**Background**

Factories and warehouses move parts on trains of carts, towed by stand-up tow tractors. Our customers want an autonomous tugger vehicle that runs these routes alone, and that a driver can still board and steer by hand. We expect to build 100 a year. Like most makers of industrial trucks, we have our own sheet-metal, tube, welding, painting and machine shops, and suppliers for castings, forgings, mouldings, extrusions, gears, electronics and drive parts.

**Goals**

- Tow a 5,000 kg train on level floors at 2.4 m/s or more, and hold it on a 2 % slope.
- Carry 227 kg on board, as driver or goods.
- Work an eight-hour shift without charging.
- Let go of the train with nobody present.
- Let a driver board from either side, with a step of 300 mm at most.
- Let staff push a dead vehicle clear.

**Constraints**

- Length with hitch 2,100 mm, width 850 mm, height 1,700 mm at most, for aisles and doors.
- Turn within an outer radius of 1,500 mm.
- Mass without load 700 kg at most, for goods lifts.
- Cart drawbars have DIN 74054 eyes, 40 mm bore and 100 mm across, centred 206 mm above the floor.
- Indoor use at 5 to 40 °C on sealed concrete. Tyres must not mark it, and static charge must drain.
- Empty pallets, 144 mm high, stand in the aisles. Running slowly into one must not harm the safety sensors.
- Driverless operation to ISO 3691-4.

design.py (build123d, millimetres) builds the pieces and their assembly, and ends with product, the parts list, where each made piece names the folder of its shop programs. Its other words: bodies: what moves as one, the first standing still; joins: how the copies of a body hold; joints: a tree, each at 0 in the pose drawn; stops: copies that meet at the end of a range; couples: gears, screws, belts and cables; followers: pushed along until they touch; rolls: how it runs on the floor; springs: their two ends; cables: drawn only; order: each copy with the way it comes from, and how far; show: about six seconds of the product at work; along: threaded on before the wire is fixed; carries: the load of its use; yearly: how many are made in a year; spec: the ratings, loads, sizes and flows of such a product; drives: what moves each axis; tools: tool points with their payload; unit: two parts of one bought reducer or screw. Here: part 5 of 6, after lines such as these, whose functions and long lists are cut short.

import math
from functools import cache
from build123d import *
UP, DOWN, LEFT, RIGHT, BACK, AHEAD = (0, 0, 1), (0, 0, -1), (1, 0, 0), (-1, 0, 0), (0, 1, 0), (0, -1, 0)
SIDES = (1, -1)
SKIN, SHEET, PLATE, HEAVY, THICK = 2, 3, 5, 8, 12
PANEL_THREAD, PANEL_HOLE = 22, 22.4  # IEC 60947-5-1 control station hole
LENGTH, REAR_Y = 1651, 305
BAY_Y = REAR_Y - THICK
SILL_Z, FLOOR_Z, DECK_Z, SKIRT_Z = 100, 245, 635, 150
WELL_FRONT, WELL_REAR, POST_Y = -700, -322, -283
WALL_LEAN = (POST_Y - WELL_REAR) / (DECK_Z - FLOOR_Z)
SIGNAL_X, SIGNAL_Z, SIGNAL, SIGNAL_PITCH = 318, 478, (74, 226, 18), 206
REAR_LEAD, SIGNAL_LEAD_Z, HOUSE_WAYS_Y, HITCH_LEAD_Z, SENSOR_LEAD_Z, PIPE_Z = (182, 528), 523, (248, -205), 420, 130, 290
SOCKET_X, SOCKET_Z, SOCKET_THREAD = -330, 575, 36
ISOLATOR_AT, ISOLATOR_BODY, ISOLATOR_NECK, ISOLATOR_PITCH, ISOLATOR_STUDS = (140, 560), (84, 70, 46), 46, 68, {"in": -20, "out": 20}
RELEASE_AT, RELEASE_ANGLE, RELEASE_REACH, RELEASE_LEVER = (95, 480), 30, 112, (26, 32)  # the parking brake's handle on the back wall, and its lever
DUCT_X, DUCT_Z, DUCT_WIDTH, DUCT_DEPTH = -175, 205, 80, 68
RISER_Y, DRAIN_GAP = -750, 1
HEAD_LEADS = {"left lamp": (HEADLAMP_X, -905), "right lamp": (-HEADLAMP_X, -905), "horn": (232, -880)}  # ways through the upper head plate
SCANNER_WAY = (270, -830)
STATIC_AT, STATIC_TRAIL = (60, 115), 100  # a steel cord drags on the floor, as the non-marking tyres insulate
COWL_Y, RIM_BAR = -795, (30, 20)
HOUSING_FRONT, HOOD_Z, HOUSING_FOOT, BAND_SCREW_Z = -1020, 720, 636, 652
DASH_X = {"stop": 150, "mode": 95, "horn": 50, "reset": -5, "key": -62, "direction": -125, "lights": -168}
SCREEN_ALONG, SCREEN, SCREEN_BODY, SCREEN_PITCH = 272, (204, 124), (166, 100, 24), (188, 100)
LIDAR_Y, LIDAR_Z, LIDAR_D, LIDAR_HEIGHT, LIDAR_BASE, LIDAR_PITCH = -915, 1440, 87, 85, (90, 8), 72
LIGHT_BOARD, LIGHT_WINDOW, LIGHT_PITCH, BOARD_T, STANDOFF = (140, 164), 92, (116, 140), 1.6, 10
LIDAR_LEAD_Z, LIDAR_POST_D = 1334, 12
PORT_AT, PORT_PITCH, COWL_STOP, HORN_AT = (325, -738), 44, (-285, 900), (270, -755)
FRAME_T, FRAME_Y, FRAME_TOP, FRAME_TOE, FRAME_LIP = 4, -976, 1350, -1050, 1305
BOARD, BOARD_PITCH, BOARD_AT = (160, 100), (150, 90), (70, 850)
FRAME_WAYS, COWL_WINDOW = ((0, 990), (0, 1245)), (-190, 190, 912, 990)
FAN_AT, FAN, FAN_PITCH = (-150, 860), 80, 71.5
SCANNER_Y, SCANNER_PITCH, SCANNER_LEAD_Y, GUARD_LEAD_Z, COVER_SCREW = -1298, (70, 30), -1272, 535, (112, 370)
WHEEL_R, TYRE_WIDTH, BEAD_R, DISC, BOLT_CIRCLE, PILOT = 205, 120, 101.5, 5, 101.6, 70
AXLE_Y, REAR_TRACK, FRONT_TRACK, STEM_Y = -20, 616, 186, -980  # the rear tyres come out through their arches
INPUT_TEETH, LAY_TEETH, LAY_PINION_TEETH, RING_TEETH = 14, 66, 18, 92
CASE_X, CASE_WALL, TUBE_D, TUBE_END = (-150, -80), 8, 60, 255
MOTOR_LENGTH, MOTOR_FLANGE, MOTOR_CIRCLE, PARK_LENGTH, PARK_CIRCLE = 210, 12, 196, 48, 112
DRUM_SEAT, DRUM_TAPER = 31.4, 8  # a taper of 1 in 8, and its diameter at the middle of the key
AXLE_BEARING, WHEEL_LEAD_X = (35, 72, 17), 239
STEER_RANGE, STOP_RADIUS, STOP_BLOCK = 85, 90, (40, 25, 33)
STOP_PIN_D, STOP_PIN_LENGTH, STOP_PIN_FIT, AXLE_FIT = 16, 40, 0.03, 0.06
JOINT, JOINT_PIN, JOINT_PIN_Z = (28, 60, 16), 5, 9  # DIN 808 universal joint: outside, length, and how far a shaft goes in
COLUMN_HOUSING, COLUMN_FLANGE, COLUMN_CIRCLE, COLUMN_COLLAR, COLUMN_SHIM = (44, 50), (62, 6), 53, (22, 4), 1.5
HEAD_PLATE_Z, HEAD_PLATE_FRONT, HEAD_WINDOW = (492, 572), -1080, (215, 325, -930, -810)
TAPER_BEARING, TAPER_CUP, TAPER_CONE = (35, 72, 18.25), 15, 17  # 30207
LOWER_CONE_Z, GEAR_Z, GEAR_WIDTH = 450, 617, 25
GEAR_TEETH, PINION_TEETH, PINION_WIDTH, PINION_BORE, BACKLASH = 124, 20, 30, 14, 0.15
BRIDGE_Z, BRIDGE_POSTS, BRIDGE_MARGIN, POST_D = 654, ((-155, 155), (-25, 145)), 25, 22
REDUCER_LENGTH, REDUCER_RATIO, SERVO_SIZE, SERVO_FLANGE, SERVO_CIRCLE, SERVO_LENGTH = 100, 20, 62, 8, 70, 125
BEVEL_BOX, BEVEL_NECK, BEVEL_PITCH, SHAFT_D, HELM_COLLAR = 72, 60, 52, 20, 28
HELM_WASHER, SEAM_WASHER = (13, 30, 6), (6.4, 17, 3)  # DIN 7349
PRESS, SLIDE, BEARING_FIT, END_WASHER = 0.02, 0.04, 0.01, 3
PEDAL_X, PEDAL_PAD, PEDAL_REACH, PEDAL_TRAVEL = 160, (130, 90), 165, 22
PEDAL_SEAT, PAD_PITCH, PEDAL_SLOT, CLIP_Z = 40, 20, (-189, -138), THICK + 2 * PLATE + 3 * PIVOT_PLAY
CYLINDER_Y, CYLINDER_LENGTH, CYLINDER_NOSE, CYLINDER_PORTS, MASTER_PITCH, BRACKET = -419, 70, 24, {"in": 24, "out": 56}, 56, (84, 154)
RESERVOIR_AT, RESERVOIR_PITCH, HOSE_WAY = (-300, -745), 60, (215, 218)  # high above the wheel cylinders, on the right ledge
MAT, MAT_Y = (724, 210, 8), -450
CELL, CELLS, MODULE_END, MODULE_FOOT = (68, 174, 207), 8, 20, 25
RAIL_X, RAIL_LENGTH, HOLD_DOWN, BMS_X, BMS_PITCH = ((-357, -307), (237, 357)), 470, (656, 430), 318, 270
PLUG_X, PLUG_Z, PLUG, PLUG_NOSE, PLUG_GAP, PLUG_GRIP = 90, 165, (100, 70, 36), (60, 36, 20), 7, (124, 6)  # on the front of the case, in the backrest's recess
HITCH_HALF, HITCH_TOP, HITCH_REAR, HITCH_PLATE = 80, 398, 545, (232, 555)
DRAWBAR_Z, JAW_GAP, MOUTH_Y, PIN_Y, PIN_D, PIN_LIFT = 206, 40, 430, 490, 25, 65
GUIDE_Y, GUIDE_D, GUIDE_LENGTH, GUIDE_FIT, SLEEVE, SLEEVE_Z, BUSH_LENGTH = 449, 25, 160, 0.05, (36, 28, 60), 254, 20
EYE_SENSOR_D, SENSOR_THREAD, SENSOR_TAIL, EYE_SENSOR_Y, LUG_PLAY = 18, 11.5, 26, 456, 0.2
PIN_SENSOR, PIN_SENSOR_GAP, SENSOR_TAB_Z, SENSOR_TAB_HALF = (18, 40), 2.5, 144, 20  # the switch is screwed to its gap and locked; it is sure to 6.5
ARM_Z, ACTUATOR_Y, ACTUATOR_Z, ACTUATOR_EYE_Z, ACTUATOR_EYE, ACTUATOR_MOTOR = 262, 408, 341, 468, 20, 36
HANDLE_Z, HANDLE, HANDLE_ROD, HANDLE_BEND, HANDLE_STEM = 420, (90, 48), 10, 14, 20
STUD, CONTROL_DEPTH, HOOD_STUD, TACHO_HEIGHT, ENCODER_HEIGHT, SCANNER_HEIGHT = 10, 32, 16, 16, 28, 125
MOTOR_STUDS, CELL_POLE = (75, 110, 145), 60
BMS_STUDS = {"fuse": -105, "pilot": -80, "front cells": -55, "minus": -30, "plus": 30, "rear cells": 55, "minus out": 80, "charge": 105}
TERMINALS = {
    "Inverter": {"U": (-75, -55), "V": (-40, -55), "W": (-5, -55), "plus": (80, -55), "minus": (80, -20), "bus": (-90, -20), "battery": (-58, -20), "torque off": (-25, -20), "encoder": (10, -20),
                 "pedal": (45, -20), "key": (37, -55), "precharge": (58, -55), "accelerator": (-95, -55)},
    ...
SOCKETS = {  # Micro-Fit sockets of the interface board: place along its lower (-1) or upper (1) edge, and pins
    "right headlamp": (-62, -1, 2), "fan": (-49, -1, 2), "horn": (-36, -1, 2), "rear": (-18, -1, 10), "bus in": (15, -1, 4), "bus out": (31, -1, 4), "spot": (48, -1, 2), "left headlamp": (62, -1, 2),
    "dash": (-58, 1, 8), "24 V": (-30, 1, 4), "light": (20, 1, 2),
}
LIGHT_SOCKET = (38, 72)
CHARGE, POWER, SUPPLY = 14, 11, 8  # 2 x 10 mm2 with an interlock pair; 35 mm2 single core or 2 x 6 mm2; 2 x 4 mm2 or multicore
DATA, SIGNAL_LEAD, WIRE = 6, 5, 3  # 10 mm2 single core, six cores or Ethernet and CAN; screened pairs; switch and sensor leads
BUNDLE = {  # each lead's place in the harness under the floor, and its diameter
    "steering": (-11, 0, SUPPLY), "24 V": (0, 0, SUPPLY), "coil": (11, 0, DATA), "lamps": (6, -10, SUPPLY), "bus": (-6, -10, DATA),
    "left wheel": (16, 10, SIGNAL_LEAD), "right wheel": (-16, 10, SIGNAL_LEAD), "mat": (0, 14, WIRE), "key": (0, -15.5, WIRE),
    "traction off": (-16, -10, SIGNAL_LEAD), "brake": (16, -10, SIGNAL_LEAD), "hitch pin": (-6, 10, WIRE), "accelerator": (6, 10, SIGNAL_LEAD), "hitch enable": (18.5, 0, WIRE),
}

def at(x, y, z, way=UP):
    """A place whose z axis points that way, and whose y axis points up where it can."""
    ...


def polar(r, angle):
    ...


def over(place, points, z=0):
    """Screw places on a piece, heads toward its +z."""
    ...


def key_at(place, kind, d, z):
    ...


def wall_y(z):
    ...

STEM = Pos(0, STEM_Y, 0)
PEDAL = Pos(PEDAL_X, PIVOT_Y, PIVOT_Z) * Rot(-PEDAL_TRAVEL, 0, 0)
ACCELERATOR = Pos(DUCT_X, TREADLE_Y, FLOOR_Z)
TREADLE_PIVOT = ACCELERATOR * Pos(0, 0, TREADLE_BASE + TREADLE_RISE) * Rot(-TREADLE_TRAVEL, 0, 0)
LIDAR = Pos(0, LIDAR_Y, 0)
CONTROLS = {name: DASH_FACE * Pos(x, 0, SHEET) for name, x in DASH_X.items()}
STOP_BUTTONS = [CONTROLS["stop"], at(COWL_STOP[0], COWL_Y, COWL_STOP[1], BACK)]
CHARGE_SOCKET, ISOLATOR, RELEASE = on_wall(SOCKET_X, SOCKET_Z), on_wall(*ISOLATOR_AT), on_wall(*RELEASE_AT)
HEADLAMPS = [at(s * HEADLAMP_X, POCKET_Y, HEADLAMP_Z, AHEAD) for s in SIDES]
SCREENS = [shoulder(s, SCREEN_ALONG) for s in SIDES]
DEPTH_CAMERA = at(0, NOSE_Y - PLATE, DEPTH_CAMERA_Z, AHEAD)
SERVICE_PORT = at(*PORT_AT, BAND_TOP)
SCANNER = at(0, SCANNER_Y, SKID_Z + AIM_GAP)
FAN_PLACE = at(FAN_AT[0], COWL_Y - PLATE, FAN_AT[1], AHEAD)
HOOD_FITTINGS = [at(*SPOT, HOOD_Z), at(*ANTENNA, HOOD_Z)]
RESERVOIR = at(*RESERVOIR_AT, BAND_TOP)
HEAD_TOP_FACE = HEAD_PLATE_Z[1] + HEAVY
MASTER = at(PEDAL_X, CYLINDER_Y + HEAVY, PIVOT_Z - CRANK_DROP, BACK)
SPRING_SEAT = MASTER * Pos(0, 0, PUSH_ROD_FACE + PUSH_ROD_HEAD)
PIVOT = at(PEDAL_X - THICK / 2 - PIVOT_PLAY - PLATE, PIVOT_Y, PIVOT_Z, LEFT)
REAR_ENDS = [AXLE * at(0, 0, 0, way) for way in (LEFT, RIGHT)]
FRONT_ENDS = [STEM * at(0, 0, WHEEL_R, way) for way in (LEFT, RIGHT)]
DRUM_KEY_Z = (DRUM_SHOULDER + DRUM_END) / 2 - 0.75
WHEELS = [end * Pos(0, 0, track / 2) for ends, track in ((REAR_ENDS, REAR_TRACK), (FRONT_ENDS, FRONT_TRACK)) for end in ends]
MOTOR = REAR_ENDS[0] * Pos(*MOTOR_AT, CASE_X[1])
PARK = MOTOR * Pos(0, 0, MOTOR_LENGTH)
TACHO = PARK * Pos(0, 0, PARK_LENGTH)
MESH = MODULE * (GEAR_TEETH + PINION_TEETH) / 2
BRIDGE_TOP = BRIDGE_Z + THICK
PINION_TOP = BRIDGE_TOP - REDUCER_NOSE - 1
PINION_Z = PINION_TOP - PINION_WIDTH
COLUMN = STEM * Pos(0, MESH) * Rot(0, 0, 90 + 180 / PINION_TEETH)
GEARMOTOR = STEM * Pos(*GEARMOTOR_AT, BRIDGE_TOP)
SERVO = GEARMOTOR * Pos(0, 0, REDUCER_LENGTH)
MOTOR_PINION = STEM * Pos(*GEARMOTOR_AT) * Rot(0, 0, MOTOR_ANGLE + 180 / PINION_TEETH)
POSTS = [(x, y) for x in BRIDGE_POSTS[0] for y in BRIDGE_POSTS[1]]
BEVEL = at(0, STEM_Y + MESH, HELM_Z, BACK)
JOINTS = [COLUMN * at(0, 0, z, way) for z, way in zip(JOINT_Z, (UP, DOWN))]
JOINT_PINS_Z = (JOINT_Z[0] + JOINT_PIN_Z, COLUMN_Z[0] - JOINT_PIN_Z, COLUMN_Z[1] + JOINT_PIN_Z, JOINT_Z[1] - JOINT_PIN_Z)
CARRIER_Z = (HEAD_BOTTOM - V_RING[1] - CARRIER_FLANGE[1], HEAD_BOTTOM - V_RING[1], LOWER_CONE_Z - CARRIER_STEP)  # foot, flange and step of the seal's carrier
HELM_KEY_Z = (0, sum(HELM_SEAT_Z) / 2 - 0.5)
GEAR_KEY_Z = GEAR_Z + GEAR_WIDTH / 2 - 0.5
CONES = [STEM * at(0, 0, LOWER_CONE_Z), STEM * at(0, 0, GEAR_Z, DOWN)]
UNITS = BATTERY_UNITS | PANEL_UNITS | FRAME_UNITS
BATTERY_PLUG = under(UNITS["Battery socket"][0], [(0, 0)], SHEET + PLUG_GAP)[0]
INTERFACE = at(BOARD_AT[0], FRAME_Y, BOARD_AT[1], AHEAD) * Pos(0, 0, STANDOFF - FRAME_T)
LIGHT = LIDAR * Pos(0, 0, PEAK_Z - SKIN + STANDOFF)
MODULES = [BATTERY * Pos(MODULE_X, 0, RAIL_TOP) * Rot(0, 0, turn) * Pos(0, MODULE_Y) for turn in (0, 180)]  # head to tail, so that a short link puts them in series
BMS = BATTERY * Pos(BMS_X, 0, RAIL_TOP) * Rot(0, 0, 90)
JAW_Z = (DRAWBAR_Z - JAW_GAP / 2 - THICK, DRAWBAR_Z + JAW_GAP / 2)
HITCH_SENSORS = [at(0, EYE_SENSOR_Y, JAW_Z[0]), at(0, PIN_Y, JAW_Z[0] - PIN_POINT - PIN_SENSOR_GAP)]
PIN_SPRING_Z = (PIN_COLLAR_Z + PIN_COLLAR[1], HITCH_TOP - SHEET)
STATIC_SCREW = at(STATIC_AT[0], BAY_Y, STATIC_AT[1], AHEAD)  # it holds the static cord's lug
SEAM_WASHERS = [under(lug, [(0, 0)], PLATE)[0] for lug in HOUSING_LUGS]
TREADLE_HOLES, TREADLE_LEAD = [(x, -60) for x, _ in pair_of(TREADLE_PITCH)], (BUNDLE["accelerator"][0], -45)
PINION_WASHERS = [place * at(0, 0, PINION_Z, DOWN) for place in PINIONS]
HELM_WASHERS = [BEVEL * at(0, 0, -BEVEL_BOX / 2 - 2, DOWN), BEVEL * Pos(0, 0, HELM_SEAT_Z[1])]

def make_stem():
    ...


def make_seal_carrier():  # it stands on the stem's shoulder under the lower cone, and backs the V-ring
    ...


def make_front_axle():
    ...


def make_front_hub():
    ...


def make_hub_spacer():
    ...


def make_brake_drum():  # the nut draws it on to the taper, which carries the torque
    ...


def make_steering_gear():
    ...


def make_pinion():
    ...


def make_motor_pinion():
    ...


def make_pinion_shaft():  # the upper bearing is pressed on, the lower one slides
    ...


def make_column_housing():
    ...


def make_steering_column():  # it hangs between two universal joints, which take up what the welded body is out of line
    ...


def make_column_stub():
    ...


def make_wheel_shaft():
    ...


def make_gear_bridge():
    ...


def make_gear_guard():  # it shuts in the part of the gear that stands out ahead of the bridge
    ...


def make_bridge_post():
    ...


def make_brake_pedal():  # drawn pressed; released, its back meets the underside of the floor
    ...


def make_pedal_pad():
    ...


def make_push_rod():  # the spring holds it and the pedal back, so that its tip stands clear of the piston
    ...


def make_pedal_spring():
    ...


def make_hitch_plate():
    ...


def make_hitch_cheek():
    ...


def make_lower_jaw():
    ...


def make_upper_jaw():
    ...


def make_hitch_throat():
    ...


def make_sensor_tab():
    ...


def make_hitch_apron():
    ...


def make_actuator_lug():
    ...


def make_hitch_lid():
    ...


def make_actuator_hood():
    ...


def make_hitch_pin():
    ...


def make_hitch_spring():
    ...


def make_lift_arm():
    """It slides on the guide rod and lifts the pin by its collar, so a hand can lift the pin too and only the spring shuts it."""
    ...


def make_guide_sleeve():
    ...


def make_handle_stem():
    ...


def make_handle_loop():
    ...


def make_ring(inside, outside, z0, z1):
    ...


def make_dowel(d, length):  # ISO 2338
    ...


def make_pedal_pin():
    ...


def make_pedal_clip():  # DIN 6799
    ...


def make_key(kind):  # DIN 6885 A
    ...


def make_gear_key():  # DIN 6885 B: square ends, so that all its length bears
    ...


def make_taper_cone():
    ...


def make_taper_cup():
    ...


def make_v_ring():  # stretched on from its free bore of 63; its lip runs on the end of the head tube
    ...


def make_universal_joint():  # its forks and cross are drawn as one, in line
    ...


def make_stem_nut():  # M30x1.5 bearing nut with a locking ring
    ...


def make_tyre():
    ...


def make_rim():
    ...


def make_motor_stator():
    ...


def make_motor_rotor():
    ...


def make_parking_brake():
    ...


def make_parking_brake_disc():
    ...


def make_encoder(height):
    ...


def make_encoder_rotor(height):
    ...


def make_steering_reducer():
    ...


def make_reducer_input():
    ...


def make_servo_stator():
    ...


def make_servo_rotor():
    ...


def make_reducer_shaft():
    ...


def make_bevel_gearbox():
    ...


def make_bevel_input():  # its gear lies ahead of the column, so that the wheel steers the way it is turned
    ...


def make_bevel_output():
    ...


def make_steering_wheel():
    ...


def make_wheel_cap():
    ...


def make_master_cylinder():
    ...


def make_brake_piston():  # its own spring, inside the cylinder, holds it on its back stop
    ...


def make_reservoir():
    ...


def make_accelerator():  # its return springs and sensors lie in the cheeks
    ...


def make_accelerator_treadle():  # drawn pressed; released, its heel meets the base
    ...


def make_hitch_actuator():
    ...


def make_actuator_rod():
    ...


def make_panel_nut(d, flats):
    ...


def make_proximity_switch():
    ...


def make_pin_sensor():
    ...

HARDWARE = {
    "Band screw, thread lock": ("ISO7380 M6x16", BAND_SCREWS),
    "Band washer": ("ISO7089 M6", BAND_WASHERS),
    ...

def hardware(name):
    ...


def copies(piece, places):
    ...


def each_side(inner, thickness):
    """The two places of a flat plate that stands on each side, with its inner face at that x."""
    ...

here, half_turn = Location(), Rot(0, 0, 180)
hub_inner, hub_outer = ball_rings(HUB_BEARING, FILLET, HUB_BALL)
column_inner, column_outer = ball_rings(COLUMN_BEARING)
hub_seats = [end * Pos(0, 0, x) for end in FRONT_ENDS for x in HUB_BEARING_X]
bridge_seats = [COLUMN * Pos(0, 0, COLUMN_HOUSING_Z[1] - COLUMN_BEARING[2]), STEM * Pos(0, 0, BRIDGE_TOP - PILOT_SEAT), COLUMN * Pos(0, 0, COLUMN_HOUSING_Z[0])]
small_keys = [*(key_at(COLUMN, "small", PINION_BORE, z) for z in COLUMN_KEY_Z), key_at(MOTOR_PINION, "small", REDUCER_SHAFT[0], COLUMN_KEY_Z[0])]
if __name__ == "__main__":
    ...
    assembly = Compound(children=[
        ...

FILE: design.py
        *copies(make_key("drum"), [key_at(end, "drum", DRUM_SEAT, DRUM_KEY_Z) for end in REAR_ENDS]),  # Drum key
        *copies(make_brake_drum(), REAR_ENDS),  # Brake drum
        MOTOR * make_motor_stator(),  # Traction motor stator-1
        MOTOR * make_motor_rotor(),  # Traction motor rotor-1
        PARK * make_parking_brake(),  # Parking brake-1
        PARK * make_parking_brake_disc(),  # Parking brake disc-1
        TACHO * make_encoder(TACHO_HEIGHT),  # Motor encoder-1
        TACHO * make_encoder_rotor(TACHO_HEIGHT),  # Motor encoder rotor-1
        *copies(make_tyre(), WHEELS),  # Tyre
        *copies(make_rim(), WHEELS),  # Rim

        STEM * make_stem(),  # Stem-1
        FRONT_ENDS[0] * make_front_axle(),  # Front axle-1
        *copies(make_front_hub(), FRONT_ENDS),  # Front hub
        *copies(make_hub_spacer(), FRONT_ENDS),  # Hub spacer
        *copies(hub_inner, hub_seats),  # Hub bearing inner ring
        *copies(hub_outer, hub_seats),  # Hub bearing outer ring
        *copies(make_taper_cone(), CONES),  # Head bearing cone
        *copies(make_taper_cup(), CONES),  # Head bearing cup
        STEM * make_seal_carrier(),  # Seal carrier-1
        STEM * Pos(0, 0, CARRIER_Z[1]) * make_v_ring(),  # Head seal-1
        STEM * Pos(0, 0, GEAR_Z) * make_steering_gear(),  # Steering gear-1
        *copies(make_gear_key(), [key_at(STEM * turn, "gear", TAPER_BEARING[0], GEAR_KEY_Z) for turn in (here, half_turn)]),  # Gear key
        STEM * at(0, -STOP_RADIUS, GEAR_Z + GEAR_WIDTH, DOWN) * make_dowel(STOP_PIN_D, STOP_PIN_LENGTH),  # Stop pin-1
        STEM * Pos(0, 0, GEAR_Z + GEAR_WIDTH) * make_stem_nut(),  # Stem nut-1
        *copies(make_bridge_post(), over(STEM, POSTS, HEAD_TOP_FACE)),  # Bridge post
        STEM * Pos(0, 0, BRIDGE_Z) * make_gear_bridge(),  # Gear bridge-1
        STEM * make_gear_guard(),  # Gear guard-1
        STEM * Pos(0, 0, BRIDGE_TOP) * make_encoder(ENCODER_HEIGHT),  # Steering encoder-1
        STEM * Pos(0, 0, BRIDGE_TOP) * make_encoder_rotor(ENCODER_HEIGHT),  # Steering encoder rotor-1
        GEARMOTOR * make_steering_reducer(),  # Steering reducer-1
        MOTOR_PINION * make_reducer_shaft(),  # Steering reducer shaft-1
        SERVO * make_reducer_input(),  # Steering reducer input-1
        SERVO * make_servo_stator(),  # Steering motor stator-1
        SERVO * make_servo_rotor(),  # Steering motor rotor-1
        COLUMN * Pos(0, 0, PINION_Z) * make_pinion(),  # Pinion-1
        MOTOR_PINION * Pos(0, 0, PINION_Z) * make_motor_pinion(),  # Motor pinion-1
        *copies(make_ring(5.3, 24, 0, END_WASHER), PINION_WASHERS),  # Pinion washer
        *copies(make_key("small"), small_keys),  # Key
        *copies(make_key("wheel"), [key_at(BEVEL, "wheel", SHAFT_D, z) for z in HELM_KEY_Z]),  # Wheel key
        STEM * Pos(0, MESH) * make_column_housing(),  # Column housing-1
        COLUMN * make_pinion_shaft(),  # Pinion shaft-1
        COLUMN * Pos(0, 0, PINION_TOP) * make_ring(PINION_BORE + 0.1, COLUMN_COLLAR[0], 0, COLUMN_SHIM),  # Pinion shim-1
        *copies(make_universal_joint(), JOINTS),  # Universal joint
        *copies(make_ring(JOINT_PIN - 2, JOINT_PIN + PRESS, -JOINT[0] / 2, JOINT[0] / 2), [COLUMN * at(0, 0, z, LEFT) for z in JOINT_PINS_Z]),  # Spring pin
        COLUMN * make_steering_column(),  # Steering column-1
        COLUMN * make_column_stub(),  # Column stub-1
        *copies(column_inner, bridge_seats),  # Bridge bearing inner ring
        *copies(column_outer, bridge_seats),  # Bridge bearing outer ring
        BEVEL * make_bevel_gearbox(),  # Bevel gearbox-1
        BEVEL * make_bevel_input(),  # Bevel input-1
        COLUMN * make_bevel_output(),  # Bevel output-1
        BEVEL * make_wheel_shaft(),  # Wheel shaft-1
        BEVEL * make_steering_wheel(),  # Steering wheel-1
        BEVEL * make_wheel_cap(),  # Steering wheel cap-1

        PEDAL * make_brake_pedal(),  # Brake pedal-1
        PEDAL * make_pedal_pad(),  # Pedal pad-1
        PIVOT * make_pedal_pin(),  # Pedal pin-1
        PIVOT * Pos(0, 0, CLIP_Z) * make_pedal_clip(),  # Pedal clip-1
        SPRING_SEAT * make_pedal_spring(),  # Pedal spring-1
        MASTER * make_push_rod(),  # Push rod-1
        MASTER * make_master_cylinder(),  # Master cylinder-1
        MASTER * make_brake_piston(),  # Brake piston-1
        RESERVOIR * make_reservoir(),  # Brake fluid reservoir-1
        ACCELERATOR * make_accelerator(),  # Accelerator-1
        TREADLE_PIVOT * make_accelerator_treadle(),  # Accelerator treadle-1

        here * make_hitch_plate(),  # Hitch plate-1
        *copies(make_hitch_cheek(), each_side(HITCH_HALF - PLATE, PLATE)),  # Hitch cheek
        Pos(0, 0, JAW_Z[0]) * make_lower_jaw(),  # Lower jaw-1
        Pos(0, 0, JAW_Z[1]) * make_upper_jaw(),  # Upper jaw-1
        here * make_hitch_apron(),  # Hitch apron-1
        Pos(0, PIN_Y, DRAWBAR_Z) * make_hitch_throat(),  # Hitch throat-1
        Pos(0, PIN_Y, SENSOR_TAB_Z) * make_sensor_tab(),  # Sensor tab-1
        HITCH_SENSORS[0] * make_proximity_switch(),  # Hitch sensor-1
        HITCH_SENSORS[1] * make_pin_sensor(),  # Pin sensor-1
        at(0, PIN_Y, SENSOR_TAB_Z, DOWN) * make_panel_nut(PIN_SENSOR[0], 24),  # Sensor lock nut-1
        Pos(0, GUIDE_Y, JAW_Z[1]) * make_dowel(GUIDE_D, GUIDE_LENGTH),  # Guide rod-1
        *copies(make_actuator_lug(), [Pos(0, ACTUATOR_Y, ACTUATOR_EYE_Z) * side for side in each_side(ACTUATOR_EYE / 2 + LUG_PLAY, HEAVY)]),  # Actuator lug
        here * make_hitch_lid(),  # Hitch lid-1
        here * make_actuator_hood(),  # Actuator hood-1
        Pos(0, ACTUATOR_Y, 0) * make_hitch_actuator(),  # Hitch actuator-1
        Pos(0, ACTUATOR_Y, 0) * make_actuator_rod(),  # Actuator rod-1
        Pos(0, 0, ARM_Z) * make_lift_arm(),  # Lift arm-1
        Pos(0, GUIDE_Y, SLEEVE_Z) * make_guide_sleeve(),  # Guide sleeve-1
        *copies(make_ring(GUIDE_D + 0.06, SLEEVE[1] + SLIDE, 0, BUSH_LENGTH), [Pos(0, GUIDE_Y, SLEEVE_Z + z) for z in (0, SLEEVE[2] - BUSH_LENGTH)]),  # Guide bush
        Pos(0, PIN_Y, 0) * make_hitch_pin(),  # Hitch pin-1
        Pos(0, PIN_Y, PIN_SPRING_Z[0]) * make_hitch_spring(),  # Hitch spring-1
        Pos(0, PIN_Y, 0) * make_handle_stem(),  # Handle stem-1
        Pos(0, PIN_Y, HANDLE_Z) * make_handle_loop(),  # Handle loop-1

        *hardware("Band screw, thread lock"),  # Band screw, thread lock
        *hardware("Band washer"),  # Band washer
        *hardware("Clip screw, thread lock"),  # Clip screw, thread lock
        *hardware("Static cord screw, thread lock"),  # Static cord screw, thread lock
        *hardware("Cover screw, thread lock"),  # Cover screw, thread lock
        *hardware("Cover nut"),  # Cover nut
        *hardware("Isolator screw, thread lock"),  # Isolator screw, thread lock
        *hardware("Reservoir screw"),  # Reservoir screw
        *hardware("Accelerator screw, thread lock"),  # Accelerator screw, thread lock
        *hardware("Pad screw, thread lock"),  # Pad screw, thread lock
        *hardware("Band nut"),  # Band nut
        *hardware("Bumper screw, thread lock"),  # Bumper screw, thread lock
        *hardware("Guard bolt, thread lock"),  # Guard bolt, thread lock
        *hardware("Guard screw, thread lock"),  # Guard screw, thread lock
        *hardware("Guard nut"),  # Guard nut
        *hardware("Scanner screw, thread lock"),  # Scanner screw, thread lock
        *hardware("Aiming screw, thread lock"),  # Aiming screw, thread lock
        *hardware("Scanner guard screw, thread lock"),  # Scanner guard screw, thread lock
        *hardware("Strut washer"),  # Strut washer
        *hardware("Strut bolt, thread lock"),  # Strut bolt, thread lock
        *copies(make_ring(*SEAM_WASHER[:2], 0, SEAM_WASHER[2]), SEAM_WASHERS),  # Seam washer
        *hardware("Seam screw, thread lock"),  # Seam screw, thread lock
        *hardware("Seam nut"),  # Seam nut
        *hardware("Spot bolt"),  # Spot bolt
        *hardware("Spot bolt nut"),  # Spot bolt nut
        *hardware("Push rod screw"),  # Push rod screw
        *hardware("Push rod lock nut"),  # Push rod lock nut
        *hardware("Column housing screw, thread lock"),  # Column housing screw, thread lock
        *hardware("Gear guard screw, thread lock"),  # Gear guard screw, thread lock
        *hardware("Headlamp screw"),  # Headlamp screw
        *hardware("Headlamp nut"),  # Headlamp nut
        *hardware("Rear lamp screw"),  # Rear lamp screw
        *hardware("Depth camera screw"),  # Depth camera screw
        *hardware("Port screw"),  # Port screw
        *hardware("Dash screw, thread lock"),  # Dash screw, thread lock
        *hardware("Dash nut"),  # Dash nut
        *hardware("Screen screw"),  # Screen screw
        *hardware("Screen nut"),  # Screen nut
        *hardware("Fan screw"),  # Fan screw
        *hardware("Frame bolt, thread lock"),  # Frame bolt, thread lock
        *hardware("Frame screw, thread lock"),  # Frame screw, thread lock
        *hardware("Frame nut"),  # Frame nut
        *hardware("Frame unit screw, thread lock"),  # Frame unit screw, thread lock
        *hardware("Panel unit screw, thread lock"),  # Panel unit screw, thread lock
        *hardware("Panel screw, thread lock"),  # Panel screw, thread lock
        *hardware("Board screw"),  # Board screw
        *hardware("Standoff"),  # Standoff
        *hardware("Post screw, thread lock"),  # Post screw, thread lock
        *hardware("Lidar screw, thread lock"),  # Lidar screw, thread lock
        *hardware("Hood nut, thread lock"),  # Hood nut, thread lock
        *hardware("Cylinder screw, thread lock"),  # Cylinder screw, thread lock
        *hardware("Wheel bolt, thread lock"),  # Wheel bolt, thread lock
        *hardware("Axle washer"),  # Axle washer
        *hardware("Axle nut"),  # Axle nut
        *hardware("Backplate screw, thread lock"),  # Backplate screw, thread lock
        *hardware("Motor screw, thread lock"),  # Motor screw, thread lock
        *hardware("Parking brake screw, thread lock"),  # Parking brake screw, thread lock
        *hardware("Motor encoder screw, thread lock"),  # Motor encoder screw, thread lock
        *hardware("Axle bolt, thread lock"),  # Axle bolt, thread lock
        *hardware("Axle set screw, thread lock"),  # Axle set screw, thread lock
        *hardware("Bridge bolt, thread lock"),  # Bridge bolt, thread lock
        *hardware("Bridge washer"),  # Bridge washer
        *hardware("Reducer screw, thread lock"),  # Reducer screw, thread lock
        *hardware("Steering motor screw, thread lock"),  # Steering motor screw, thread lock
        *hardware("Steering encoder screw, thread lock"),  # Steering encoder screw, thread lock

        *hardware("Pinion screw, thread lock"),  # Pinion screw, thread lock
        *hardware("Gearbox screw, thread lock"),  # Gearbox screw, thread lock
        *copies(make_ring(*HELM_WASHER[:2], 0, HELM_WASHER[2]), HELM_WASHERS),  # Wheel shaft washer
        *hardware("Wheel shaft nut"),  # Wheel shaft nut
        *hardware("Hitch bolt, thread lock"),  # Hitch bolt, thread lock
        *hardware("Hitch lid screw, thread lock"),  # Hitch lid screw, thread lock
        *hardware("Actuator bolt"),  # Actuator bolt
        *hardware("Actuator bolt nut"),  # Actuator bolt nut
        *hardware("Lift arm nut"),  # Lift arm nut
        *hardware("Module screw, thread lock"),  # Module screw, thread lock
        *hardware("Battery bolt, thread lock"),  # Battery bolt, thread lock
        *hardware("Battery lid screw, thread lock"),  # Battery lid screw, thread lock
        *hardware("Battery unit screw, thread lock"),  # Battery unit screw, thread lock
    ])


# ---------------------------------------------------------------- harness
RED, ORANGE, DARK, GREY, PIPE = "red rubber", "orange rubber", "black rubber", "grey plastic", "steel"


def cable(d, finish, *corners):
    """Straight runs between corners, each bent at a little over three diameters."""
    points = [Vector(c) for c in corners]
    ways = [(b - a).normalized() for a, b in zip(points, points[1:])]
    through = [(points[0], ways[0])]
    for point, u, v in zip(points[1:], ways, ways[1:]):
        reach = 3.1 * d * math.tan(math.radians(u.get_angle(v)) / 2)
        through += [(point - u * reach, u), (point + v * reach, v)]
    through.append((points[-1], ways[-1]))
    return {"d": d, "finish": finish, "through": [["chassis", [round(c, 1) for c in p], [round(c, 3) for c in way]] for p, way in through]}


def on(place, x=0, y=0, z=0):
    return (place * Pos(x, y, z)).position


def stud(name, terminal):
    place, size, _ = UNITS[name]
    return on(place, *TERMINALS[name][terminal], size[2] + STUD)


def rise(point, z):
    """From a terminal straight up or down to that level."""
    return [point, Vector(point.X, point.Y, z)]


def out(point, y):
    """From a terminal straight back or ahead to that plane."""
    return [point, Vector(point.X, y, point.Z)]


def into(points):
    return points[::-1]


def socket(name, z, aside=0):
    """From a socket of the interface board up or down to that level."""
    x, edge, _ = SOCKETS[name]
    return rise(on(INTERFACE, x + aside, edge * (BOARD[1] / 2 - 8), BOARD_T + 4), z)


def duct(lead, z):
    """Through the duct under the floor and up the riser to that level, in its own place in the bundle."""
    dx, dz, _ = BUNDLE[lead]
    return [(DUCT_X + dx, RISER_Y + dz, DUCT_Z + dz), (DUCT_X + dx, RISER_Y + dz, z)]


def wall_run(lead, z):
    """Down the back wall from that level to the mouth of the duct."""
    dx, dz, _ = BUNDLE[lead]
    return [(DUCT_X + dx, wall_y(level) + 48 - dz, level) for level in (z, DUCT_Z + dz)]


def trunk(lead, rear_z, front_z):
    return [*wall_run(lead, rear_z), *duct(lead, front_z)]


def to_safety(name, y):
    return into(out(stud("Safety controller", name), y))


def pole(module, s):
    return on(MODULES[module], s * (CELLS - 1) * CELL[0] / 2, -CELL_POLE, CELL[2] + STUD + POWER / 2)


def manager(name):
    return on(BMS, BMS_STUDS[name], 0, CELL[2] + STUD + SUPPLY / 2)


def cell_harness(module, name):
    """From the socket in the middle of a module, between its poles, to the battery manager."""
    start, end = on(MODULES[module], z=CELL[2] + STUD + SUPPLY / 2) + (10, 0, 0), manager(name)
    return cable(SUPPLY, GREY, start, (200, start.Y, start.Z), (255, end.Y, end.Z), end)


def isolator(name, reach=67):
    """From a stud of the isolator straight away from the wall."""
    return [on(ISOLATOR, ISOLATOR_STUDS[name], 0, -PLATE - ISOLATOR_BODY[2] - STUD - z) for z in (0, reach)]


def lug(name, terminal):
    """A lead that lies flat on a terminal in the battery case."""
    return stud(name, terminal) + Vector(BACK) * POWER / 2


def from_battery(name, end):
    """From the battery manager over the cells and down inside the front of the case."""
    start = manager(name)
    return [start, (BMS_X - 45, start.Y, start.Z + 25), (end.X, start.Y, start.Z + 25), (end.X, end.Y, start.Z + 25), end]


def from_control(name, y=-765):
    """From the back of a dash control toward the window in the cowl wall."""
    start = on(CONTROLS[name], z=-CONTROL_DEPTH)
    return [start, start - Vector(CONTROLS[name].z_axis.direction) * (start.Y - y) / CONTROLS[name].z_axis.direction.Y]


def through_frame(way, dx, dz):
    x, z = FRAME_WAYS[way]
    return [(x + dx, FRAME_Y + 30, z + dz), (x + dx, FRAME_Y - 14, z + dz)]


def hood_lead(s, fitting, name):
    """Tied under the hood and up the housing's front, and plugged in through a screen's opening."""
    x, y, low, high = s * 146, HOUSING_FRONT + SKIN + 3.5, HOOD_Z - 34, 1190
    return cable(SIGNAL_LEAD, DARK, *rise(on(fitting, z=-HOOD_STUD), low), (x, y, low), (x, y, high), (x, -950, high), (s * 128, -925, 1165), *into(out(stud(name, "out"), -925)))


def from_plug(name, z):
    """From the underside of the battery plug through the deck, down to that level."""
    return rise(on(BATTERY_PLUG, TERMINALS["Battery socket"][name][0], PLUG[1] / 2, PLUG[2] / 2 + 1), z)


def release_cable():
    """The Bowden cable from the handle to the stop on the parking brake, and its wire on to the lever."""
    stop, lever = (on(PARK, *polar(RELEASE_REACH, RELEASE_ANGLE), z) for z in (0, RELEASE_LEVER[0]))
    start = on(RELEASE, z=-CONTROL_DEPTH)
    bend = Vector(start.X, stop.Y, start.Z - (stop.Y - start.Y) * WALL_LEAN)
    return [cable(DATA, DARK, start, bend, (start.X, stop.Y, stop.Z), stop), cable(2, PIPE, stop + (6, 0, 0), lever)]


def static_cord():
    """From under its screw's head down to the floor, where it trails."""
    lug, floor = on(STATIC_SCREW, 0, -5, WIRE / 2), WIRE / 2
    return cable(WIRE, PIPE, *rise(lug, SILL_Z - 30), (lug.X, BAY_Y + STATIC_TRAIL / 2, floor), (lug.X, BAY_Y + STATIC_TRAIL, floor))


def brake_pipe(s, *across):
    """From the master cylinder behind the back wall, and along the axle inside the wheel's rim to its cylinder."""
    port, z = on(MASTER, -3 * s, 16, CYLINDER_PORTS["out"]), WHEEL_R + 66
    return cable(SIGNAL_LEAD, PIPE, *rise(port, DUCT_Z), (port.X, WELL_REAR + 28, DUCT_Z), *across, (s * 185, AXLE_Y - 90, PIPE_Z), (s * 185, AXLE_Y, PIPE_Z), (s * 222, AXLE_Y, PIPE_Z),
                 (s * 241, AXLE_Y, z), (s * TUBE_END, AXLE_Y, z))


def wheel_lead(s, *across):
    """It turns inboard while it is still inside the wheel's rim."""
    return [(s * WHEEL_LEAD_X, AXLE_Y - AXLE_BEARING[1] / 2, WHEEL_R), (s * WHEEL_LEAD_X, AXLE_Y - 62, WHEEL_R), (s * 197, AXLE_Y - 62, WHEEL_R), *across]


# Rails
#   48 V, 100 A steady and 220 A for a minute: two modules in series, battery manager, 175 A class T fuse (under the battery's lid), socket and plug (in the backrest's recess), isolator (on the back wall, at the driver's hand),
#     contactor, inverter, all on 35 mm2. Neither pole is bonded to the body. A harness from each module brings its nine cell taps and its thermistors to the manager.
#     One pole of the key wakes the inverter and, through the pilot lead, the battery manager. The charging lead takes 50 A, and its interlock pair blocks driving.
#   48 V, 20 A, 15 A and 5 A: fuse block, between isolator and contactor, to the steering drive, to the converter, and to the inverter's logic and precharge resistor.
#   24 V, 21 A: converter, fuse block, supply block; from there computer 4 A, Ethernet switch 3 A, safety controller 4 A, interface board 7 A.
#   5 V, 0.2 A: regulator on the interface board. PoE: Ethernet switch.
# Drivers and inputs
#   CAN joins battery, inverter, board, steering drive, safety controller and computer.
#   Inverter: traction motor (three 35 mm2 phases), its encoder and winding sensor, the brake pedal's pressure switch, the accelerator's two tracks and idle switch, which must agree.
#   Steering drive: steering motor (phases and rotor encoder in one lead), absolute encoder on the stem.
#   Safety controller, in: both stop buttons, reset button, scanner, mat, mode switch, both wheel encoders, both hitch sensors, and, each in its coil's lead, the contactor's mirror contact,
#     the hitch relay's feedback contact and the parking brake's release switch.
#     Out, each on two channels: contactor coil, hitch relay coil, the inverter's and the steering drive's torque-off, and the parking brake's coil.
#     On CAN it gives mode, rider, warning field, wheel speeds and hitch state: in manual the drives obey only the driver, in autonomous only the computer.
#     It closes the contactor once the inverter reports its link charged. A welded contactor or hitch relay blocks the reset.
#     Hitch: full speed needs the pin sensed down. With the pin up the tug may creep, either way, at 0.3 m/s for 1 m, to leave a cart or back on to one; more is a trip.
#       The hitch relay breaks both leads of the actuator, and closes only while both wheel encoders have read standstill for a second with no stop running.
#       So a fault on the interface board or on CAN cannot lift the pin under way, and the self-locking screw keeps it where it is.
#     Curves: in either mode the speed limit follows the stem's encoder: full speed to 15 degrees of steering, falling evenly to 1 m/s at the front wheels from 45 degrees on.
#       The controller watches it by the two wheel encoders; more is a trip.
#     Driverless: 1.4 m/s at most, so that a full train stops inside the scanner's field; more is a trip, and so is reversing with weight on the mat.
#       The computer slows the tug to 0.5 m/s before a slope on its map, and doesn't reverse while the lidar gets a near echo from over the lid.
#     Stop: a warning field slows the tug by regeneration. A trip is a stop of category 1: the inverter ramps down with 1500 N at most, which the tyres pass (2100 N), and the controller
#       watches the ramp; at standstill, or if the ramp is missed, it closes the parking brake, takes the inverter's torque off and opens the contactor.
#       The steering is fed ahead of the contactor and keeps its torque for 15 s after a trip, longer than the longest stop, whatever the wheel encoders read.
#     Recovery: the handle on the back wall pulls the parking brake off and locks by a quarter turn, with no supply; the pedal still brakes, and the release switch blocks driving.
#   Interface board: key, mode, direction, horn and light switches in; lamps, status light, horn, fan and the hitch actuator's reversing relays out, the last through the hitch relay.
#   Ethernet switch: lidar, camera, depth camera, both screens, service port, computer. Computer: inertial unit, antenna.
# The leads of the spot lamp and the antenna are tied into the housing with no slack, and plugged through the screens' openings once it is on; screens and light board go on after it.
# The fan stirs the closed electronics bay, whose 130 W leave through the aluminium housing.
# Leads are sleeved and tied to the body every 250 mm; sleeves, ties and lugs are left off
CABLES = [
    cable(POWER, ORANGE, pole(0, -1), pole(1, 1)),
    cable(POWER, RED, pole(0, 1), manager("plus")),
    cable(POWER, DARK, pole(1, -1), manager("minus")),
    cell_harness(0, "rear cells"),
    cell_harness(1, "front cells"),
    cable(POWER, RED, *from_battery("fuse", lug("Main fuse", "in"))),
    cable(POWER, RED, lug("Main fuse", "out"), lug("Battery socket", "plus")),
    cable(DATA, GREY, *from_battery("pilot", lug("Battery socket", "pilot"))),
    cable(POWER, DARK, *from_battery("minus out", lug("Battery socket", "minus"))),
    cable(CHARGE, ORANGE, *from_battery("charge", lug("Battery socket", "charge") + (0, 2, 0))),
    cable(CHARGE, ORANGE, *from_plug("charge", SOCKET_Z + 2), (-135, HOUSE_WAYS_Y[1], SOCKET_Z),
          (SOCKET_X, HOUSE_WAYS_Y[1], SOCKET_Z - 2), on(CHARGE_SOCKET, z=-CONTROL_DEPTH)),
    cable(POWER, RED, *from_plug("plus", 615), (120, -130, 617), *into(isolator("in", 100))),
    cable(POWER, RED, *isolator("out"), (150, -70, 605), *into(rise(stud("Contactor", "in"), 605))),
    cable(POWER, RED, *rise(stud("Contactor", "out"), 591), *into(rise(stud("Inverter", "plus"), 591))),
    cable(POWER, DARK, *from_plug("minus", 614), *into(rise(stud("Inverter", "minus"), 614))),
    *(cable(POWER, ORANGE, *rise(stud("Inverter", phase), 586), *into(rise(on(MOTOR, 0, 110, z), 586))) for phase, z in zip("UVW", MOTOR_STUDS)),
    cable(SIGNAL_LEAD, GREY, *rise(stud("Inverter", "encoder"), 564), (-5, -15, 564), (130, -90, 520), *into(rise(on(TACHO, 0, 29, TACHO_HEIGHT / 2), 480))),
    cable(DATA, GREY, *from_plug("pilot", 619), (75, -60, 619), (62, 66, 619), *into(rise(stud("Inverter", "battery"), 619))),
    cable(POWER, RED, stud("Contactor", "in") + (0, 0, 6), (104, 62, 563), (76, 100, 530), stud("Fuse block", "plus") + (0, 0, 6)),
    cable(DATA, DARK, stud("Inverter", "minus") + (0, 0, 2), (58, 60, 547), (54, 130, 520), stud("Fuse block", "minus") + (0, 0, 2)),
    cable(SIGNAL_LEAD, RED, *rise(stud("Fuse block", "precharge"), 570), (90, 170, 590), (50, -15, 576), *into(rise(stud("Inverter", "precharge"), 584))),
    cable(SIGNAL_LEAD, DARK, *rise(stud("Fuse block", "stop"), 578), *into(rise(stud("Hitch relay", "contacts"), 578))),
    cable(SUPPLY, DARK, *rise(stud("Fuse block", "to converter"), 550), *into(rise(stud("Converter", "in"), 550))),
    cable(SUPPLY, DARK, *rise(stud("Fuse block", "from converter"), 552), *into(rise(stud("Converter", "out"), 552))),
    cable(SIGNAL_LEAD, DARK, *rise(stud("Fuse block", "left"), REAR_LEAD[1]), (REAR_LEAD[0] + 3, 150, REAR_LEAD[1]), (REAR_LEAD[0] - 3, 200, REAR_LEAD[1]), (REAR_LEAD[0] - 3, REAR_Y, REAR_LEAD[1])),
    cable(SIGNAL_LEAD, DARK, *rise(stud("Fuse block", "right"), REAR_LEAD[1]), (160, 279, REAR_LEAD[1]), (3 - REAR_LEAD[0], 279, REAR_LEAD[1]), (3 - REAR_LEAD[0], REAR_Y, REAR_LEAD[1])),
    *(cable(SIGNAL_LEAD, DARK, *out(Vector(s * (REAR_LEAD[0] + 3), REAR_Y, REAR_LEAD[1]), HOUSE_WAYS_Y[0]), *into(out(Vector(s * SIGNAL_X, REAR_Y, SIGNAL_LEAD_Z), HOUSE_WAYS_Y[0]))) for s in SIDES),
    cable(DATA, DARK, *rise(stud("Fuse block", "hitch"), 540), (120, 195, 540), (120, 271, 540), *into(out(Vector(0, ACTUATOR_Y - 1.5 * ACTUATOR_MOTOR, HITCH_LEAD_Z), 271))),
    cable(WIRE, GREY, *rise(on(HITCH_SENSORS[1], z=-PIN_SENSOR[1]), 112), (0, EYE_SENSOR_Y + 8, 112), on(HITCH_SENSORS[0], 0, 3, -SENSOR_TAIL)),
    cable(SUPPLY, DARK, *rise(on(RESERVOIR, z=-20), 455), (-230, -714, 445), (HOSE_WAY[0], -714, 400), (HOSE_WAY[0], -736, 320), (HOSE_WAY[0], -736, HOSE_WAY[1]), (HOSE_WAY[0], CYLINDER_Y + HEAVY + CYLINDER_PORTS["in"], HOSE_WAY[1]),
          *into(rise(on(MASTER, 0, 16, CYLINDER_PORTS["in"]), HOSE_WAY[1] - 4))),
    *release_cable(),
    static_cord(),
    brake_pipe(1, (185, -200, 205)),
    brake_pipe(-1, (100, -245, 185), (-175, -245, 185), (-185, -180, 200)),
    cable(WIRE, GREY, on(MASTER, 45, 0, CYLINDER_PORTS["out"]), on(MASTER, 60, 0, CYLINDER_PORTS["out"]), (100, -355, 213), (PEDAL_X, -342, DUCT_Z + 6), (PEDAL_X, WELL_REAR + 22, DUCT_Z + 6), (PEDAL_X, wall_y(480) + 20, 480),
          (95, -120, 520), (-6, -30, 554), (-6, 20, 562), *into(rise(stud("Inverter", "pedal"), 562))),
    cable(SIGNAL_LEAD, GREY, *rise(on(ACCELERATOR, *TREADLE_LEAD), DUCT_Z + BUNDLE["accelerator"][1]), *into(wall_run("accelerator", 490)), (-120, -240, 520), *into(rise(stud("Inverter", "accelerator"), 574))),

    cable(SUPPLY, ORANGE, *rise(stud("Fuse block", "steering"), 604), (-25, 110, 604), *trunk("steering", 604, 650), (300, -770, 650), (300, -860, 650), *into(out(stud("Steering drive", "48 V"), -860))),
    cable(SUPPLY, RED, *rise(stud("Fuse block", "24 V"), 604), (88, 94, 604), (-14, 90, 604), *trunk("24 V", 604, 636), (195, -785, 636), (195, -870, 636), (195, -870, 880), *into(out(stud("Supply block", "in"), -890))),
    cable(SUPPLY, DARK, *rise(stud("Fuse block", "lamps"), 612), (-80, -130, 595), *trunk("lamps", 550, 612), (-205, -820, 612), (-205, -820, 700), (-120, -920, 730), *into(socket("rear", 730))),
    cable(DATA, GREY, *rise(stud("Inverter", "bus"), 588), *trunk("bus", 588, 606), (-222, -815, 606), (-222, -815, 686), (-120, -905, 686), (60, -930, 716), *into(socket("bus in", 716))),
    cable(DATA, DARK, *rise(stud("Contactor", "coil"), 596), (-70, -200, 600), *trunk("coil", 588, 622), (210, -778, 622), (210, -835, 622), (210, -835, 940), *to_safety("contactor", -880)),
    cable(SIGNAL_LEAD, RED, *rise(stud("Inverter", "torque off"), 560), (-170, -60, 580), *trunk("traction off", 510, 632), (-110, -795, 640), (270, -790, 610), (265, -818, 635), (275, -818, 970), *to_safety("traction off", -825)),
    cable(SIGNAL_LEAD, DARK, *rise(on(PARK, 0, 49, PARK_LENGTH / 2), 450), (110, -240, 450), *trunk("brake", 450, 626), (236, -770, 635), (240, -826, 625), (240, -828, 970), *to_safety("brake", -845)),
    cable(WIRE, GREY, *rise(on(HITCH_SENSORS[0], z=-SENSOR_TAIL), SENSOR_LEAD_Z), (0, BAY_Y - 12, SENSOR_LEAD_Z), (-197, BAY_Y - 12, 330), (-200, wall_y(330) + 38, 330), *trunk("hitch pin", 330, 644),
          (192, -735, 644), (192, -825, 644), (150, -856, 950), *to_safety("hitch pin", -860)),
    cable(WIRE, DARK, *rise(stud("Hitch relay", "coil"), 625), (-40, 85, 625), (-150, -150, 625), *trunk("hitch enable", 560, 588), (202, -756, 588), (202, -816, 588), (202, -816, 900), (170, -836, 1000),
          *to_safety("hitch enable", -836)),
    cable(SIGNAL_LEAD, GREY, *wheel_lead(1, (197, -230, 185), (120, -285, 185), (60, -301, DUCT_Z + 10), (DUCT_X + 16, -301, DUCT_Z + 10)), *duct("left wheel", 608), (222, -740, 608), (222, -828, 608), (222, -828, 950),
          *to_safety("left wheel", -868)),
    cable(SIGNAL_LEAD, GREY, *wheel_lead(-1, (-198, -230, DUCT_Z + 10), (-198, -280, DUCT_Z + 10), (DUCT_X - 16, -305, DUCT_Z + 10)), *duct("right wheel", 658), (234, -730, 658), (234, -821, 658), (234, -821, 960),
          *to_safety("right wheel", -856)),
    cable(WIRE, RED, *rise(stud("Inverter", "key"), 556), (-15, -20, 556), (-100, -170, 556), *trunk("key", 500, 594), (-130, -768, 596), (-90, -790, 640), (-72, -830, 700), (-72, -830, 935), *into([p - (6, 0, 0) for p in from_control("key")])),
    cable(WIRE, GREY, *rise(Vector(DUCT_X, MAT_Y, FLOOR_Z), DUCT_Z + 14), *duct("mat", 630), (246, -722, 630), (246, -815, 630), (246, -815, 1000), *to_safety("mat", -870)),

    cable(DATA, DARK, on(SCANNER, 0, SCANNER_LEAD_Y - SCANNER_Y, SCANNER_HEIGHT), *into(out(Vector(0, -1190, GUARD_LEAD_Z), SCANNER_LEAD_Y)), (110, -1060, GUARD_LEAD_Z), (175, -830, GUARD_LEAD_Z), (*SCANNER_WAY, GUARD_LEAD_Z), (*SCANNER_WAY, 1000),
          *to_safety("scanner", -885)),
    cable(SIGNAL_LEAD, GREY, *from_control("stop"), (150, -830, 950), *to_safety("dash stop", -845)),
    cable(SIGNAL_LEAD, GREY, *from_control("mode"), (85, -830, 950), *to_safety("mode", -860)),
    cable(WIRE, GREY, *from_control("reset"), (40, -815, 955), *to_safety("reset", -875)),
    cable(SIGNAL_LEAD, GREY, *out(on(STOP_BUTTONS[1], z=-CONTROL_DEPTH), -850), (-150, -862, 1005), *to_safety("cowl stop", -870)),
    cable(SIGNAL_LEAD, GREY, *into(to_safety("steering off", -900)), *into(out(stud("Steering drive", "torque off"), -900))),
    cable(SUPPLY, ORANGE, on(SERVO, SERVO_SIZE / 2 - 1, 0, stud("Steering drive", "motor").Z - SERVO.position.Z), *into(out(stud("Steering drive", "motor"), GEARMOTOR.position.Y - 8))),
    cable(SIGNAL_LEAD, GREY, on(STEM, 29, 0, BRIDGE_TOP + 18), on(STEM, 110, 0, BRIDGE_TOP + 18), (200, -930, 684), (270, -880, 760), *into(out(stud("Steering drive", "encoder"), -900))),
    cable(DATA, GREY, *socket("bus out", 735), (160, -940, 735), (320, -890, 780), (320, -890, 850), *into(out(stud("Steering drive", "bus in"), -890))),
    cable(DATA, GREY, *out(stud("Steering drive", "bus out"), -895), *to_safety("bus in", -895)),
    cable(DATA, GREY, *into(to_safety("bus out", -880)), (0, -880, 890), *into(out(stud("Computer", "bus"), -850))),
    cable(DATA, RED, *out(stud("Supply block", "computer"), -905), (-30, -880, 850), *into(out(stud("Computer", "24 V"), -858))),
    cable(DATA, RED, *out(stud("Supply block", "switch"), -890), *into(out(stud("Ethernet switch", "24 V"), -890))),
    cable(DATA, RED, *out(stud("Supply block", "safety"), -896), *to_safety("24 V", -896)),
    cable(DATA, RED, *out(stud("Supply block", "board"), -910), (14, -910, 996), *through_frame(0, 14, 6), *into(socket("24 V", 950))),
    *(cable(WIRE, GREY, *(p - (6 * (name == "mode"), 0, 0) for p in from_control(name)), (DASH_X[name] - 20 * (name == "mode"), -815, 950), (dx - 12, -915, 975), *through_frame(0, dx, -8), *into(socket("dash", 930, dx / 2 + 2)))
      for name, dx in (("lights", -14), ("direction", -9), ("key", -4), ("horn", 1), ("mode", 6))),
    cable(WIRE, DARK, *socket("light", 1100), (8, FRAME_Y - 14, 1200), *into(through_frame(1, 8, 6)), (0, LIDAR_Y, FRAME_WAYS[1][1] + 6), on(LIGHT, z=28), *into(rise(on(LIGHT, *LIGHT_SOCKET, BOARD_T + 4), LIGHT.position.Z + 22))),
    *(cable(SIGNAL_LEAD, DARK, *socket(f"{side} headlamp", 760), (s * 150, -950, 760), (s * 262, -932, 750), (*HEAD_LEADS[f"{side} lamp"], 715), *into(out(on(lamp), HEAD_LEADS[f"{side} lamp"][1])))
      for side, s, lamp in zip(("left", "right"), SIDES, HEADLAMPS)),
    cable(SIGNAL_LEAD, DARK, *socket("horn", 705), (70, -945, 700), (232, -915, 672), (*HEAD_LEADS["horn"], 620), (*HEAD_LEADS["horn"], HEAD_PLATE_Z[0] - 25), (HORN_AT[0] - 11, HORN_AT[1] - 36, HEAD_PLATE_Z[0] - 25)),
    cable(WIRE, DARK, *socket("fan", 745), *into(rise(on(FAN_PLACE, 0, -FAN / 2, 12), 745))),
    cable(SIGNAL_LEAD, DARK, *socket("spot", 780), (70, -1004, 780), (-30, -1000, 780), (-30, FRAME_Y - 14, 1190), *into(through_frame(1, -8, -8)), (50, -915, 1200), *into(out(stud("Spot socket", "in"), -915))),
    cable(SIGNAL_LEAD, DARK, *out(stud("Computer", "antenna"), -856), (-262, -856, 1020), (-150, -856, 1110), *into(out(stud("Antenna socket", "in"), -900))),
    hood_lead(1, HOOD_FITTINGS[0], "Spot socket"),
    hood_lead(-1, HOOD_FITTINGS[1], "Antenna socket"),
    cable(DATA, GREY, *out(on(DEPTH_CAMERA), -1190), (0, -1170, 660), (-25, -1100, 700), (-70, -940, 690), (-48, -840, 680), (-34, -836, 1000), *into(out(stud("Ethernet switch", "depth camera"), -880))),
    cable(DATA, GREY, *out(stud("Computer", "network"), -864), (-205, -880, 960), *into(out(stud("Ethernet switch", "computer"), -895))),
    cable(SIGNAL_LEAD, DARK, *out(stud("Computer", "inertial"), -866), (-230, -875, 1020), (-130, -875, 1130), *into(out(stud("Inertial unit", "out"), -915))),
    cable(DATA, GREY, *rise(on(SERVICE_PORT), 598), (270, -797, 598), (-245, -797, 598), (-245, -835, 640), (-245, -835, 1000), *into(out(stud("Ethernet switch", "port"), -905))),
    cable(DATA, GREY, *rise(on(UNITS["Camera"][0], 0, -16, 14), FRAME_WAYS[1][1] + 8), (-8, -940, FRAME_WAYS[1][1] + 8), (-80, -905, 1150), *into(out(stud("Ethernet switch", "camera"), -905))),
    cable(DATA, DARK, *out(on(LIDAR, 0, LIDAR_D / 2 + 14, LIDAR_Z + 22), -832), (0, COWL_Y + 24, 1400), (0, COWL_Y + 24, LIDAR_LEAD_Z), (0, -880, LIDAR_LEAD_Z), (-60, -890, 1250),
          *into(out(stud("Ethernet switch", "lidar"), -890))),
    *(cable(DATA, GREY, on(screen, z=-SCREEN_BODY[2]), on(screen, z=-SCREEN_BODY[2] - 22), (s * 120, -825, 1170), (s * 40, -875, 1130), *into(out(stud("Ethernet switch", name), -880)))
      for s, screen, name in zip(SIDES, SCREENS, ("left screen", "right screen"))),
]


# ---------------------------------------------------------------- product
OCHRE, BLACK, ZINC = "#c48d4c paint", "#1b1c20 paint", "zinc steel"
STEEL, ALLOY = "mild steel S235", "aluminium 5052-H32"


def made(material, finish, *names, **words):
    return {name: {"folder": name.lower().replace(" ", "_"), "material": material, "finish": finish, **words} for name in names}


def bought(name, finish, grams, material="steel", threads=(), **words):
    return {"bought": name, "finish": finish, "grams": grams, "material": material, **({"threads": list(threads)} if threads else {}), **words}


def thread(male, d, z0, z1, points=((0, 0),), pitch=None):
    pitch = pitch or {4: 0.7, 5: 0.8, 6: 1, 8: 1.25, 10: 1.5, 12: 1.75}[d]
    return [{"male": male, "d": d, "pitch": pitch, "from": [x, y, z0], "to": [x, y, z1]} for x, y in points]


def unit(name, kind, finish, grams):
    return {name: bought(kind, finish, grams, "aluminium", thread(False, 5, 0, 11, UNITS[name][2]))}


def control(kind, finish="black plastic"):
    return bought(kind, finish, 45, "PA6", thread(True, PANEL_THREAD, 0, -14, pitch=1))


def named(name, *numbers):
    return [f"{name}-{n}" for n in numbers]


def put(way, travel, *names, **words):
    return {"put": [n if n[0] == "@" or n[-1].isdigit() else n + "-1" for n in names], "from": list(way), "travel": travel, **words}


def first(*names):
    return {"put": put(UP, 0, *names)["put"]}


def group(name, *steps):
    return {"group": name, "steps": list(steps)}


def way_of(place):
    return tuple(round(v, 5) for v in place.z_axis.direction)


def driven(name, *numbers, travel=35, back=False):
    """Steps that put screws or nuts in along their axes."""
    places, ways = HARDWARE[name][1], {}
    for n in numbers or range(1, len(places) + 1):
        ways.setdefault(tuple(-v if back else v for v in way_of(places[n - 1])), []).append(f"{name}-{n}")
    return [put(way, travel, *names) for way, names in ways.items()]


def joined(kind, *pairs):
    return [[*put(UP, 0, a, b)["put"], kind] for a, *others in pairs for b in others]


def hinge(name, on, place, axis, **words):
    return {"name": name, "type": "hinge", "on": on, "moves": name, "at": list(place.position), "axis": list(axis), **words}


TRANSAXLE = "transaxle: two-stage helical reducer gearbox 24.1:1 with differential, oil bath and lip seals"
TRACTION = "AC induction motor 48 V 4.3 kW, 3000 rpm, 13.7 N m, with temperature sensor"
PARKING = "spring-applied electromagnetic brake 16 N m, 24 V 30 W, with release lever, cable stop and release switch"
SERVO_NAME = "brushless servo motor 60 mm, 48 V 400 W, 3000 rpm, 1.27 N m, with encoder"
REDUCER_NAME = "planetary gearbox size 70, two stages, 20:1, 60 N m, output shaft 16x28 in taper roller bearings for 3200 N radial"
BEVEL_NAME = "bevel gearbox 1:1, size 72, keyed hollow shafts, 40 N m"
ACTUATOR = "linear actuator 24 V 60 W, 1000 N, 20 mm/s, 65 mm stroke, self-locking screw, with limit switches and potentiometer"
CYLINDER = "hydraulic brake master cylinder, 19 mm bore, with return spring and pressure switch"
TREADLE_NAME = "floor accelerator pedal 5 V, two Hall tracks and idle switch, two return springs"
SPOT_NAME = "blue LED warning spot lamp 24 V 6 W, in a tilting yoke"
HUB_NAME = "sealed ball bearing 6006 (30x55x13)"
WHEEL = "wheel 4.80-8, load range C, non-marking tyre on a steel rim, 4 on 101.6"
HELM = "steering wheel 365 mm, foam over steel"
ENCODER_BEARING = "sensor bearing 6207 (35x72x17) with quadrature wheel encoder, 24 V"
TAPER = "taper roller bearing 30207 (35x72x18.25)"
TACHO_NAME, ANGLE_NAME = "incremental hollow-shaft encoder 12 mm, 24 V, with clamp ring", "two-channel absolute hollow-shaft encoder 12 mm, 24 V, with clamp ring"
FINAL_RATIO, FIRST_RATIO = RING_TEETH / LAY_PINION_TEETH, LAY_TEETH / INPUT_TEETH
TOP_SPEED = round(math.degrees(2680 / WHEEL_R))
